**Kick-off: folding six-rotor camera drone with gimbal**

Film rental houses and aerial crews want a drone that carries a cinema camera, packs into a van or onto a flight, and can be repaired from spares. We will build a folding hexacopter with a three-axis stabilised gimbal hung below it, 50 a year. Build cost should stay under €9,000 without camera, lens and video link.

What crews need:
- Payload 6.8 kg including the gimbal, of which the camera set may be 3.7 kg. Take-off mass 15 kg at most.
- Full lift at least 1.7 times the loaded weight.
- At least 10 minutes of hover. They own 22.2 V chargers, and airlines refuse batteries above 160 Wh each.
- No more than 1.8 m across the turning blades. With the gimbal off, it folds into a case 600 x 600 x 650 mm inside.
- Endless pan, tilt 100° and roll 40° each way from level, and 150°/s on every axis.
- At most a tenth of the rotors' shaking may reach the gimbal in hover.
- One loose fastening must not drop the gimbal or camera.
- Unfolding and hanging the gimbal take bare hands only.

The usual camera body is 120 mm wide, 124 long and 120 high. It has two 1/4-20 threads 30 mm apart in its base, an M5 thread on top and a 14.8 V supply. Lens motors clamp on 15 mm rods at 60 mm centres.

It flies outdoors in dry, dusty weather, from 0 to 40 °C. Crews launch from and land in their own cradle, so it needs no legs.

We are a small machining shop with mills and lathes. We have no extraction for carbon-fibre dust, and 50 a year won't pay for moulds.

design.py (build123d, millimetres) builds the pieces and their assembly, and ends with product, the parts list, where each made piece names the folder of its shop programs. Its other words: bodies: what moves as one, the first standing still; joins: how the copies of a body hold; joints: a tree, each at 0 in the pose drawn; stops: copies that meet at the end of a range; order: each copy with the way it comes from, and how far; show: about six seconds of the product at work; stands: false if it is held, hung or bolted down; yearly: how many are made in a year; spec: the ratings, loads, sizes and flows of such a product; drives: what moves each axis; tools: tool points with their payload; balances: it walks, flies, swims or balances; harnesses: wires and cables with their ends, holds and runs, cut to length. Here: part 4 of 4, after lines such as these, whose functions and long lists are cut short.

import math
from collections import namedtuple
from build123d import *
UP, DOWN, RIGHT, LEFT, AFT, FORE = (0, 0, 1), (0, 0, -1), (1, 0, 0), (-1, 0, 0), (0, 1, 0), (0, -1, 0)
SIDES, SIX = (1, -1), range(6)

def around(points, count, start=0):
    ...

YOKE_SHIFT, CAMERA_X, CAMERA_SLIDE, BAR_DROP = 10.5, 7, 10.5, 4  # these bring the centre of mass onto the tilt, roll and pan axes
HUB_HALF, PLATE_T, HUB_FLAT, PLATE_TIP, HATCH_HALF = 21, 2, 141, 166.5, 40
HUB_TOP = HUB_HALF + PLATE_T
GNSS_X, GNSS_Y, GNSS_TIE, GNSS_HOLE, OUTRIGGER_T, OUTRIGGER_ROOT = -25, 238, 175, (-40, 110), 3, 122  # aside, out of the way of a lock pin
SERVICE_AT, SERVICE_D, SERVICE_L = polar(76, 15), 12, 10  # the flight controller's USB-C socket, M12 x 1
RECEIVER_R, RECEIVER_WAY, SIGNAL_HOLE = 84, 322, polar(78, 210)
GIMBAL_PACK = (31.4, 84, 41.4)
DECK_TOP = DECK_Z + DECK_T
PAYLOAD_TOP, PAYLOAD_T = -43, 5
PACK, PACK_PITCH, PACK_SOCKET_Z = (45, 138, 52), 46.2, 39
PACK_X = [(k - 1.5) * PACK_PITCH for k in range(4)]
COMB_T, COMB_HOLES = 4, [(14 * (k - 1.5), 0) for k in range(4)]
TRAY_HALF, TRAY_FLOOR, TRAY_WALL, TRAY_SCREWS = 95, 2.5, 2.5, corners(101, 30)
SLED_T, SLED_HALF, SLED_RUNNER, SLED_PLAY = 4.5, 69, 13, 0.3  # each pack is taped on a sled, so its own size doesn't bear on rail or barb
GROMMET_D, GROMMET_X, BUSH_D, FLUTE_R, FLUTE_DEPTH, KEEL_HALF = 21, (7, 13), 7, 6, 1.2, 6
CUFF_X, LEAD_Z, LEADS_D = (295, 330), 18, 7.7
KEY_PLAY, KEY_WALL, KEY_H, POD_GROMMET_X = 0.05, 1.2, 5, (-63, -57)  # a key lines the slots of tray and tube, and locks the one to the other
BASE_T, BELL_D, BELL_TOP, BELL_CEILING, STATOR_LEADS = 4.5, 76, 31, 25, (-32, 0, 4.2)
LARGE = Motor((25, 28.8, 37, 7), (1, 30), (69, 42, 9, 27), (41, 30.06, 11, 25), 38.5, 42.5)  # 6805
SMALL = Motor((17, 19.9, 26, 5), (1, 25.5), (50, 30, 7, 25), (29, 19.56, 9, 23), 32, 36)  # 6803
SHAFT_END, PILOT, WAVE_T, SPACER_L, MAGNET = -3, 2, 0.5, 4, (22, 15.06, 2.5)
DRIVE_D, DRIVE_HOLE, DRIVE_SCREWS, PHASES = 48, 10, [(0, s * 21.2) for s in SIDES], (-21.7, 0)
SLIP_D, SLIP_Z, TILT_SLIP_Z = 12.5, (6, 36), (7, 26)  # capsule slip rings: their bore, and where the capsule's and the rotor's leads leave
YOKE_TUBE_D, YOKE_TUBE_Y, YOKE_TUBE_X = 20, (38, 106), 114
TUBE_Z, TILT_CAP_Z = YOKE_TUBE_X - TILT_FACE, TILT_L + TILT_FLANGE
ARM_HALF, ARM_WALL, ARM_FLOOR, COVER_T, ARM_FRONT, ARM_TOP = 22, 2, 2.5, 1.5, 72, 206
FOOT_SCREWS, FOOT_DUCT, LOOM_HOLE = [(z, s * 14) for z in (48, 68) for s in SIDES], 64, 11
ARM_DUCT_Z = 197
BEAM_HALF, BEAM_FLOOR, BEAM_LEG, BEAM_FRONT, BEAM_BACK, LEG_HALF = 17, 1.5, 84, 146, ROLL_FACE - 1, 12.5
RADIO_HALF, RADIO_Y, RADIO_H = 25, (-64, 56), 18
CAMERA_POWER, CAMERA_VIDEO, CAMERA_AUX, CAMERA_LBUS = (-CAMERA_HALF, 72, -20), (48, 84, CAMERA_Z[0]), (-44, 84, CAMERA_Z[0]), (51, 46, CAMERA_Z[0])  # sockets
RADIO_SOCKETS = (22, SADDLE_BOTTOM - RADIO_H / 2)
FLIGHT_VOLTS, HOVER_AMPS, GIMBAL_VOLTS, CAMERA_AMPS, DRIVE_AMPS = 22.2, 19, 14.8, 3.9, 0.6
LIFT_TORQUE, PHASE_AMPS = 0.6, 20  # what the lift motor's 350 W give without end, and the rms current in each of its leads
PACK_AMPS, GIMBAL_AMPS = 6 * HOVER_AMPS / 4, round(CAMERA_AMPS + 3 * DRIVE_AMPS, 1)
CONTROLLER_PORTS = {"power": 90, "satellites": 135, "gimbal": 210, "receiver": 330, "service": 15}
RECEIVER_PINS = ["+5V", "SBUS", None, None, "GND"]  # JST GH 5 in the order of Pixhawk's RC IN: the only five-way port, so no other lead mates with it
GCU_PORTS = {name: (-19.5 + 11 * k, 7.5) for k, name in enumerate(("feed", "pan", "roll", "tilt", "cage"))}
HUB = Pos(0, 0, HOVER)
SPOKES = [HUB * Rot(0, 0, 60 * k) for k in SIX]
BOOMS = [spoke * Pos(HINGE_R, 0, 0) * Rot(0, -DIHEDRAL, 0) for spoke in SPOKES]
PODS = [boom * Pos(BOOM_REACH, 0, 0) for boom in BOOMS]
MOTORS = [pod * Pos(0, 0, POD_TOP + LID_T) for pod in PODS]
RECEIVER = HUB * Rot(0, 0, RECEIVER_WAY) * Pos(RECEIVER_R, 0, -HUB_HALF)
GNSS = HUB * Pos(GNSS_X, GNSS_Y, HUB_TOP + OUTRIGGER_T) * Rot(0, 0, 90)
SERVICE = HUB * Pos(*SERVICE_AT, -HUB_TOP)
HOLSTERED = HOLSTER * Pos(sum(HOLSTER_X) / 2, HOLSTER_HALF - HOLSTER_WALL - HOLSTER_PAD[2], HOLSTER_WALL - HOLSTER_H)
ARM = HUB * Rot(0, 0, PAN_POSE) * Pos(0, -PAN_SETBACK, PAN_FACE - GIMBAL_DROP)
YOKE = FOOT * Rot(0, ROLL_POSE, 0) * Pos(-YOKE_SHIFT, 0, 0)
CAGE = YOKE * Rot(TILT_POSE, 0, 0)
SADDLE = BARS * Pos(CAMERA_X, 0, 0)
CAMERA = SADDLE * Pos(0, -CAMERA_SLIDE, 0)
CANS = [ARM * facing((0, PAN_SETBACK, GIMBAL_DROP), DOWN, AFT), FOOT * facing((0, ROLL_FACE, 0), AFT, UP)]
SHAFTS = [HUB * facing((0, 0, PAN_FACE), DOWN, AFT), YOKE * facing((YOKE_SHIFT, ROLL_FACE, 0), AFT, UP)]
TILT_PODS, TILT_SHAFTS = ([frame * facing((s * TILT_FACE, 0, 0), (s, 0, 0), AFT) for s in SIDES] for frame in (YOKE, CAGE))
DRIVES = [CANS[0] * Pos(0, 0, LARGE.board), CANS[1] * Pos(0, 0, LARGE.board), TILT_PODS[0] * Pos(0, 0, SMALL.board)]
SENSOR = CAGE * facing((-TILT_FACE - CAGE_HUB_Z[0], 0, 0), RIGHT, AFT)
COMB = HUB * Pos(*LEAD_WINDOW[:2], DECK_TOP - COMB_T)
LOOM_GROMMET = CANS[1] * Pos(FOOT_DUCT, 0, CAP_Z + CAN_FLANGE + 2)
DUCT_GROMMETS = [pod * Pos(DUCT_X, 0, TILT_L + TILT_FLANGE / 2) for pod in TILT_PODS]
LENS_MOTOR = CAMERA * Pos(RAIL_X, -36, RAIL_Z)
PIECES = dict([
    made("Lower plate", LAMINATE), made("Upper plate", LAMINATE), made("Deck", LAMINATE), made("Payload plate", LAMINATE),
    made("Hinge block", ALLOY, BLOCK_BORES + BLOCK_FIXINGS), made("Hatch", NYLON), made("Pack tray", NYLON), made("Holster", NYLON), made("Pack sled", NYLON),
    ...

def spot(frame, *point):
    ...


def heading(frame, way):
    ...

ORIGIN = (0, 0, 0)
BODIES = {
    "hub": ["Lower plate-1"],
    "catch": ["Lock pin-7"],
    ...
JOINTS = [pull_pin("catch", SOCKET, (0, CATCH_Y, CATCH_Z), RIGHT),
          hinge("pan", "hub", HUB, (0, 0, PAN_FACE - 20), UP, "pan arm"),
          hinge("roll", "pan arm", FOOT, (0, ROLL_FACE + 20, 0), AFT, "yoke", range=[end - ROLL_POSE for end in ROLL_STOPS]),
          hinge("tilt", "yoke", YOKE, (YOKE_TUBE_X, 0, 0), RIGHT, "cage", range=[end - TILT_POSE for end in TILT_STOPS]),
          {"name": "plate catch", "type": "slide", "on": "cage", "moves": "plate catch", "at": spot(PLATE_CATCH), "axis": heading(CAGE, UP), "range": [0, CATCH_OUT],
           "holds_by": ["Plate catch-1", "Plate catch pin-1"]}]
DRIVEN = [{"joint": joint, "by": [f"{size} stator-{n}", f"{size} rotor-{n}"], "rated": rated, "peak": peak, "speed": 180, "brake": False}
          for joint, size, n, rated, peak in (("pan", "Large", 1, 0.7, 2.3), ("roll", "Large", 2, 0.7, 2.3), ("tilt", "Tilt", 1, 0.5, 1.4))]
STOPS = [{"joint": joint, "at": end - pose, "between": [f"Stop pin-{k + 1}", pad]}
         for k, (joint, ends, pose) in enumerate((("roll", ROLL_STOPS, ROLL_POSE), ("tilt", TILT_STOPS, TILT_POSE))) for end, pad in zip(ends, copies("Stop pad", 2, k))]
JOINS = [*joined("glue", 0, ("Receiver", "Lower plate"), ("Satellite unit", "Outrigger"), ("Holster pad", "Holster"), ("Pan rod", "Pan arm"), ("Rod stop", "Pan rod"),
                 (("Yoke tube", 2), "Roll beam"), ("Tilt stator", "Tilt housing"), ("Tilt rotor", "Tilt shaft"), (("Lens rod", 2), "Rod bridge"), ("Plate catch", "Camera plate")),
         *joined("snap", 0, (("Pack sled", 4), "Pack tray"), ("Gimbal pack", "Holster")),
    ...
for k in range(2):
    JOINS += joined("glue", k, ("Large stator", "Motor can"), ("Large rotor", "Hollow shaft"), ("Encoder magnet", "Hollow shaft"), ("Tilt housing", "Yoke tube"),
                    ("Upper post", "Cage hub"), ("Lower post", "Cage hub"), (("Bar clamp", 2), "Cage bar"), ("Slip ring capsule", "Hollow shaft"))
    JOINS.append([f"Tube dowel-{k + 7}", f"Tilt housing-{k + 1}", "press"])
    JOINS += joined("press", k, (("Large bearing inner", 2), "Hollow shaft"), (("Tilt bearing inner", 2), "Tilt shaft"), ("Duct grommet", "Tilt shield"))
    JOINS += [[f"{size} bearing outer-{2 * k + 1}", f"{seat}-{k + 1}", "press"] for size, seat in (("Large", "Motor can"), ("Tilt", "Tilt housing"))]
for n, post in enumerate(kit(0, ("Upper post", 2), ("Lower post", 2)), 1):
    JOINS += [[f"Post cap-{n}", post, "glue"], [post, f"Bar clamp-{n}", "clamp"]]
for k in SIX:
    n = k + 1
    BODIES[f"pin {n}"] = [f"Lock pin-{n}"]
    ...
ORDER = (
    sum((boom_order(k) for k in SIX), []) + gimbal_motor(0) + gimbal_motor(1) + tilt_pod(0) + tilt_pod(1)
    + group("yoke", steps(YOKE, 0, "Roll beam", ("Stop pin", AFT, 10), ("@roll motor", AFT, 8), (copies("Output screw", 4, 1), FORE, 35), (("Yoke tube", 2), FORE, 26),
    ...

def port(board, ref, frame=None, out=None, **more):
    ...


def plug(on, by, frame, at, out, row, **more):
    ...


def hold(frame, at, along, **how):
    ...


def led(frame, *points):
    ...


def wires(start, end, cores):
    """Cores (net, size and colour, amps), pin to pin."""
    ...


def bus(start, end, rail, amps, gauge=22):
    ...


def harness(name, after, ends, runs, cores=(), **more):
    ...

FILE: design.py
def boom_harnesses(k):
    n, boom, pod = k + 1, BOOMS[k], PODS[k]
    esc = f"Speed controller-{n}"
    return [
        harness(f"Boom loom {n}", f"@pod {n}",
                {"esc": port(esc, "J1", pod, DOWN, after=esc), "power": port("Power board-1", f"J{n + 1}", after=f"Lock pin-{n}", fitted_in_place=True, keyed="it reaches only the socket that faces its boom"),
                 "signal": port("Flight controller-1", f"J{n}", after=f"Lock pin-{n}", fitted_in_place=True, keyed="numbered like its boom")},
                [["power", 125, *led(SPOKES[k], (115, -22, -6), (150, -4, -2)), "root"], {"via": ["signal", 160, *led(SPOKES[k], (105, 28, 2), (150, 5, 3)), "root"], "cover": "sleeve"},
                 {"via": ["root", 326, "pod", 52, *led(pod, (-32, 0, -4)), "esc"], "cover": "braid"}],
                [[f"BOOM{n}>VIN", "power.2", "esc.1", "AWG14 silicone red", HOVER_AMPS], ["GND", "power.1", "esc.2", "AWG14 silicone black", HOVER_AMPS],
                 [f"THROTTLE{n}>THROTTLE", "signal.1", "esc.3", "AWG28 silicone white", 0.01], ["GND", "signal.2", "esc.4", "AWG28 silicone black", 0.01],
                 [f"DATA{n}>DATA", "signal.3", "esc.5", "AWG28 silicone blue", 0.01]],
                holds={"root": hold(boom, (sum(GROMMET_X) / 2, 0, 0), RIGHT, by=f"Boom grommet-{n}"), "pod": hold(pod, (sum(POD_GROMMET_X) / 2, 0, 0), RIGHT, by=f"Pod grommet-{n}")}),
        harness(f"Motor leads {n}", f"@motor {n}",
                {"esc": port(esc, "J2", pod, (-0.8, 0, 0.6), after=esc), "motor": plug(f"Lift stator-{n}", "lead", MOTORS[k], STATOR_LEADS, LEFT, AFT, pitch=3.8)},
                [["esc", 41, "cuff"], ["cuff", 130, *led(boom, (284, 0, 28), (305, 0, 41), (348, 0, 30)), "motor"]],
                wires("esc", "motor", [("PH" + phase, "AWG14 silicone black", PHASE_AMPS) for phase in "ABC"]),
                holds={"cuff": hold(boom, (sum(CUFF_X) / 2, 0, LEAD_Z), RIGHT, by=f"Lead cuff-{n}")}),
        harness(f"Light lead {n}", f"@light {n}", {"esc": port(esc, "J3"), "light": port(f"Light board-{n}", "J1", pod, LEFT)}, [["esc", 16, "light"]],
                wires("esc", "light", [("+5V", "AWG28 silicone red", 0.25), ("LED", "AWG28 silicone white", 0.01), ("GND", "AWG28 silicone black", 0.25)]))]


def stator_leads(k, stator, motor):
    frame = DRIVES[k] * Pos(0, 0, -motor.board)
    return harness(f"Stator leads {k + 1}", f"Drive board-{k + 1}",
                   {"stator": plug(stator, "lead", frame, (*PHASES, motor.stator[3]), UP, AFT, pitch=1.2), "drive": port(f"Drive board-{k + 1}", "J2", frame, DOWN)},
                   [{"via": ["stator", motor.board - motor.stator[3] + 0.5, "drive"], "cover": "sleeve"}],
                   wires("stator", "drive", [("PH" + phase, "AWG24 PTFE " + colour, 1.7) for phase, colour in zip("ABC", ("yellow", "green", "blue"))]))


PACK_PLUG_Z, LINK, FC = DECK_TOP + TRAY_FLOOR + SLED_T + PACK_SOCKET_Z, HUB * Rot(0, 0, CONTROLLER_PORTS["gimbal"]), "Flight controller-1"
LINK_AT = (48, 0, -HUB_TOP - 4.5)
LINK_CORES = [("COMMAND", "AWG26 PTFE yellow", 0.03), ("REPLY", "AWG26 PTFE green", 0.03), ("GND", "AWG26 PTFE black", 0.03)]
ROLL_WAYS = ("tilt", "cage")  # four leads of the roll slip ring for each
ARM_PORTS = {name: port("Gimbal controller-1", f"J{n}", fitted_in_place=True, keyed="labelled; the pin order is the same on all") for n, name in enumerate(GCU_PORTS, 1)}


def ring_leads(copy, frame, z, out, count):
    return plug(copy, "lead", frame, (0, 0, z), out, AFT, pins={str(pin): spot(frame, *p) for pin, p in enumerate(around([(0.25 * count, 0, z)], count), 1)})


def roll_ways(cores):
    """The cores of both branches, the second's moved on to the slip ring's leads 5 to 8."""
    return [[f"ring.{int(v[5:]) + 4 * k}" if str(v).startswith("ring.") else v for v in core] for k, branch in enumerate(cores) for core in branch]


def beam_plug(side, out, mates):
    return plug("Roll beam-1", "Micro-Fit 2x2", YOKE, (YOKE_SHIFT + 42 * side, 157, BEAM_FLOOR - BEAM_HALF + 5), (out * side, 0, 0), AFT, mates=mates, fitted_in_place=True, keyed="it reaches only its own side")


def yoke_way(k):
    return led(YOKE, *[(SIDES[k] * x, y, z) for x, y, z in ((80, 152, -6), (106, 130, 0), (YOKE_TUBE_X, 108, 0))]) + led(TILT_PODS[k], (45, 0, TUBE_Z))


HARNESSES = [
    *[h for k in SIX for h in boom_harnesses(k)],
    *[stator_leads(k, *motor) for k, motor in enumerate((("Large stator-1", LARGE), ("Large stator-2", LARGE), ("Tilt stator-1", SMALL)))],
    harness("Pack leads", "Power board-1",
            {"board": port("Power board-1", "J1", HUB, UP),
             **{f"pack{n}": plug(f"Flight pack-{n}", "XT90", HUB, (x, PACK[1] / 2, PACK_PLUG_Z), AFT, RIGHT, after=f"@pack {n}", keyed="any plug may go to any pack") for n, x in enumerate(PACK_X, 1)}},
            [run for n, x, inside, outside in zip(range(1, 5), PACK_X, (64, 60, 60, 64), (110, 98, 98, 110))
             for run in (["board", inside, f"comb{n}"], {"via": [f"comb{n}", outside, *led(HUB, (x * 0.7, 116, PACK_PLUG_Z - 14), (x, 107, PACK_PLUG_Z + 5)), f"pack{n}"], "cover": "braid"})],
            [wire for n in range(1, 5) for wire in (["VBAT", f"pack{n}.2", f"board.{n}", "AWG12 silicone red", PACK_AMPS], ["GND", f"pack{n}.1", f"board.{n + 4}", "AWG12 silicone black", PACK_AMPS])],
            holds={f"comb{n}": hold(COMB, (*at, COMB_T / 2), UP, by="Lead comb-1", after="Lead comb-1") for n, at in enumerate(COMB_HOLES, 1)}),
    harness("Controller feed", FC, {"power": port("Power board-1", "J8"), "fc": port(FC, "J7", keyed="it reaches no other socket")}, [["power", 42, *led(HUB, (0, 58, -3)), "fc"]],
            wires("power", "fc", [("+5V", "AWG26 silicone red", 0.5), ("VOLTS", "AWG26 silicone white", 0.01), *[("GND", "AWG26 silicone black", 0.25)] * 2])),
    harness("Satellite lead", "@upper plate", {"unit": plug("Satellite unit-1", "lead", GNSS, (-11, 0, 6), LEFT, AFT, pitch=1), "fc": port(FC, "J8", keyed="labelled")},
            [{"via": ["unit", 52, "tie", 175, *led(HUB, (GNSS_X, 135, 30), (GNSS_HOLE[0] + 6, GNSS_HOLE[1] + 6, 31), (*GNSS_HOLE, HUB_HALF), (-38, 90, 13)), "fc"], "cover": "twisted"}],
            wires("unit", "fc", [("+5V", "AWG28 silicone red", 0.1), ("CANH", "AWG28 silicone yellow", 0.03), ("CANL", "AWG28 silicone green", 0.03), ("GND", "AWG28 silicone black", 0.1)]),
            holds={"tie": hold(HUB, (GNSS_X, GNSS_TIE, HUB_TOP + OUTRIGGER_T + 1.7), AFT, tie="Outrigger-1")}),
    harness("Service lead", FC, {"unit": plug("Service socket-1", "lead", SERVICE, (0, 0, SERVICE_L), UP, AFT, pitch=1), "fc": port(FC, "J11", keyed="labelled")},
            [{"via": ["unit", 42, "fc"], "cover": "twisted"}],
            wires("unit", "fc", [(net, "AWG28 silicone " + colour, 0.03) for net, colour in (("VBUS", "red"), ("USB_DM", "white"), ("USB_DP", "green"), ("GND", "black"))])),
    harness("Receiver lead", FC, {"unit": plug("Receiver-1", "lead", RECEIVER, (-2, 11, 10), UP, AFT, pitch=1), "fc": port(FC, "J10")},
            [{"via": ["unit", 55, "fc"], "cover": "twisted"}],
            [[net, f"unit.{lead}", f"fc.{RECEIVER_PINS.index(net) + 1}", "AWG28 silicone " + colour, amps]
             for lead, (net, colour, amps) in enumerate((("+5V", "red", 0.1), ("SBUS", "white", 0.01), ("GND", "black", 0.1)), 1)]),
    harness("Gimbal link", FC, {"fc": port(FC, "J9", keyed="labelled"), "tail": plug("Lower plate-1", "JST SM 3", LINK, LINK_AT, RIGHT, AFT, mates="Gimbal feed.link")},
            [{"via": ["fc", 100, *led(HUB, (*SIGNAL_HOLE, -HUB_HALF)), "tail"], "cover": "twisted"}], wires("fc", "tail", LINK_CORES)),
    harness("Gimbal feed", "@gimbal",
            {"ring": plug("Slip ring capsule-1", "lead", SHAFTS[0], (0, 0, SLIP_Z[0]), DOWN, AFT, pitch=2.1),
             "pack": plug("Gimbal pack-1", "XT30", HOLSTERED, (-GIMBAL_PACK[0] / 2, -52, 33), LEFT, AFT, after="Gimbal pack-1", fitted_in_place=True),
             "link": plug("Lower plate-1", "JST SM 3", LINK, LINK_AT, LEFT, AFT, mates="Gimbal link.tail", fitted_in_place=True)},
            [{"via": ["ring", 65, *led(HUB, (0, 0, PAYLOAD_TOP - 3)), "fork"], "cover": "twisted"}, ["fork", 65, "pack"], {"via": ["fork", 24, "link"], "cover": "twisted"}],
            [["VBAT", "pack.2", "ring.1", "AWG16 PTFE red", GIMBAL_AMPS], ["GND", "pack.1", "ring.2", "AWG16 PTFE black", GIMBAL_AMPS],
             *[[net, f"link.{pin}", f"ring.{way}", size, amps] for pin, way, (net, size, amps) in zip((1, 2, 3), (3, 4, 2), LINK_CORES)]],
            holds={"fork": hold(LINK, (14, 0, -35), RIGHT)}),
    harness("Ring lead", "@pan motor",
            {"ring": plug("Slip ring rotor-1", "lead", CANS[0], (0, 0, SLIP_Z[1]), UP, AFT, pitch=2.1), "feed": port("Gimbal controller-1", "J1", fitted_in_place=True), "link": port("Gimbal controller-1", "J6")},
            [{"via": ["ring", 85, *led(CANS[0], (12, 0, 49.5)), *led(ARM, (2, ARM_FRONT, ARM_DUCT_Z - 2), (2, 98, ARM_DUCT_Z - 2)), "fork"], "cover": "sleeve"},
             ["fork", 43, "feed"], {"via": ["fork", 37, "link"], "cover": "twisted"}],
            [["VBAT", "ring.1", "feed.2", "AWG16 PTFE red", GIMBAL_AMPS], ["GND", "ring.2", "feed.1", "AWG16 PTFE black", GIMBAL_AMPS],
             *[[net, f"ring.{pin + 2}", f"link.{pin}", size, amps] for pin, (net, size, amps) in enumerate(LINK_CORES[:2], 1)]],
            holds={"fork": hold(ARM, (4, 106, ARM_DUCT_Z - 3), AFT)}),
    harness("Pan lead", "@pan motor", {"drive": port("Drive board-1", "J1", CANS[0], RIGHT, after="Drive board-1"), "pan": ARM_PORTS["pan"]},
            [{"via": ["drive", 130, *led(ARM, (0, ARM_FRONT, ARM_DUCT_Z + 3), (0, 98, ARM_DUCT_Z + 3), (12, 135, 193), (16, 147, 181)), "pan"], "cover": "twisted"}], bus("pan", "drive", "VPAN>VBAT", DRIVE_AMPS)),
    harness("Gimbal loom", "@yoke",
            {**{name: ARM_PORTS[name] for name in ("roll", *ROLL_WAYS)}, "roller": port("Drive board-2", "J1", CANS[1], RIGHT, after="Drive board-2"), "ring": ring_leads("Slip ring rotor-2", CANS[1], SLIP_Z[1], UP, 8)},
            [{"via": via, "cover": "sleeve" if "hanger" in via else "twisted"} for via in (
                ["roll", 60, *led(ARM, (17, 156, 150)), "arm"], ["tilt", 50, *led(ARM, (15, 170, 150)), "arm"], ["cage", 29, "arm"],
                ["arm", 60, *led(CANS[1], (FOOT_DUCT + 8, 0, 14), (FOOT_DUCT, 0, 26)), "hanger"], ["hanger", 55, *led(CANS[1], (50, 0, 47)), "roller"],
                ["hanger", 84, *led(CANS[1], (50, 0, 50), (14, 0, 50)), "ring"])],
            bus("roll", "roller", "VROLL>VBAT", DRIVE_AMPS) + roll_ways([bus("tilt", "ring", "VTILT", DRIVE_AMPS), bus("cage", "ring", "VCAGE", CAMERA_AMPS)]),
            holds={"arm": hold(ARM, (10, 172, 122), DOWN), "hanger": hold(LOOM_GROMMET, ORIGIN, UP, by="Loom grommet-1")}),
    harness("Yoke loom", "@roll motor", {"ring": ring_leads("Slip ring capsule-2", SHAFTS[1], SLIP_Z[0], DOWN, 8), "tilt": beam_plug(1, -1, "Tilt lead.plug"), "cage": beam_plug(-1, -1, "Cage lead.plug")},
            [{"via": ["ring", 55, *led(SHAFTS[1], (0, 0, SHAFT_END - 4)), way], "cover": "twisted"} for way in ROLL_WAYS],
            roll_ways([bus("ring", "tilt", "VTILT", DRIVE_AMPS), bus("ring", "cage", "VCAGE", CAMERA_AMPS)])),
    harness("Tilt lead", "Sensor board-1", {"plug": beam_plug(1, 1, "Yoke loom.tilt"), "drive": port("Drive board-3", "J1", TILT_PODS[0], RIGHT)},
            [{"via": ["plug", 175, *yoke_way(0), "duct", 20, "drive"], "cover": "twisted"}], bus("plug", "drive", "VTILT>VBAT", DRIVE_AMPS),
            holds={"duct": hold(DUCT_GROMMETS[0], ORIGIN, UP, by="Duct grommet-1")}),
    harness("Cage lead", "Sensor board-1", {"plug": beam_plug(-1, 1, "Yoke loom.cage"), "ring": ring_leads("Tilt ring rotor-1", TILT_PODS[1], TILT_SLIP_Z[1], UP, 4)},
            [{"via": ["plug", 195, *yoke_way(1), "duct", 46, *led(TILT_PODS[1], (22, 0, 37), (8, 0, 37)), "ring"], "cover": "twisted"}], bus("plug", "ring", "VCAGE", CAMERA_AMPS),
            holds={"duct": hold(DUCT_GROMMETS[1], ORIGIN, UP, by="Duct grommet-2")}),
    harness("Sensor lead", "Sensor board-1", {"ring": ring_leads("Tilt ring capsule-1", TILT_SHAFTS[1], TILT_SLIP_Z[0], DOWN, 4), "sensor": port("Sensor board-1", "J1", SENSOR, DOWN)},
            [["ring", 36, "sensor"]], bus("ring", "sensor", "VCAGE>VBAT", CAMERA_AMPS)),
    harness("Camera lead", "Sensor board-1",
            {"sensor": port("Sensor board-1", "J2", SENSOR, FORE), "camera": plug("Camera-1", "push-pull 2", CAMERA, CAMERA_POWER, LEFT, UP, exit=heading(CAGE, FORE), after="@camera", keyed="by its shell's keyway")},
            [{"via": ["sensor", 80, *led(CAGE, (-72, 14, -38)), "camera"], "cover": "sleeve"}], bus("sensor", "camera", "VBAT", CAMERA_AMPS)[:2]),
    harness("Focus lead", "@camera",
            {"camera": plug("Camera-1", "push-pull 4", CAMERA, CAMERA_LBUS, DOWN, RIGHT, exit=heading(CAGE, FORE)), "unit": plug("Focus unit-1", "lead", LENS_MOTOR, (21, 0, -16), AFT, RIGHT, pitch=1)},
            [{"via": ["camera", 80, "unit"], "cover": "sleeve"}], bus("camera", "unit", "VBAT", 0.35, 24)),
    harness("Transmitter lead", "@camera",
            {"camera": plug("Camera-1", "push-pull 2", CAMERA, CAMERA_AUX, DOWN, RIGHT, keyed="by its shell's keyway"),
             "unit": plug("Transmitter-1", "push-pull 2", SADDLE, (-RADIO_HALF, *RADIO_SOCKETS), LEFT, UP, exit=heading(CAGE, AFT), keyed="by its shell's keyway")},
            [{"via": ["camera", 60, "unit"], "cover": "sleeve"}], bus("camera", "unit", "VBAT", 0.5, 24)[:2]),
    harness("Video lead", "@camera", {"camera": plug("Camera-1", "BNC", CAMERA, CAMERA_VIDEO, DOWN, RIGHT),
                                      "unit": plug("Transmitter-1", "BNC", SADDLE, (RADIO_HALF, *RADIO_SOCKETS), RIGHT, UP, exit=heading(CAGE, AFT))},
            [["camera", 60, "unit"]], cables=[{"kind": "coax RG179", "d": 2.5, "from": "camera", "to": "unit", "amps": 0.02}]),
]


def shot(number, pan, roll, tilt):
    return {"move": {"pan": pan, "roll": roll, "tilt": tilt, **{f"rotor {k + 1}": 1080 * number for k in SIX}}, "seconds": 1.5, "steady": True}


product = {
    "name": "Cinema hexacopter with three-axis camera gimbal",
    "yearly": 50,
    "pieces": PIECES, "bodies": BODIES, "joins": JOINS, "joints": JOINTS, "stops": STOPS, "drives": DRIVEN, "order": ORDER, "harnesses": HARNESSES,
    "tools": [{"on": "Camera plate-1", "at": spot(CAGE, YOKE_SHIFT, 0, 0), "payload_kg": 3.7}],
    "balances": True,
    "stands": False,  # it has no legs: it hovers, and rests in a cradle between flights
    "show": [shot(1, 70, 8, 50), shot(2, 180, 35, 5), shot(3, 290, -22, -35), shot(4, 360, 0, 0)],
    "spec": {"grams": 15100, "volts": 22.2, "watts": 2500, "run_hours": 0.17,
             "loads": [{"on": "Release socket-1", "newtons": 119, "way": DOWN}, {"on": "Propeller hub-1", "newtons": 44, "way": heading(PODS[0], UP)}]},  # 6.8 kg of payload, and one rotor, at full thrust
}
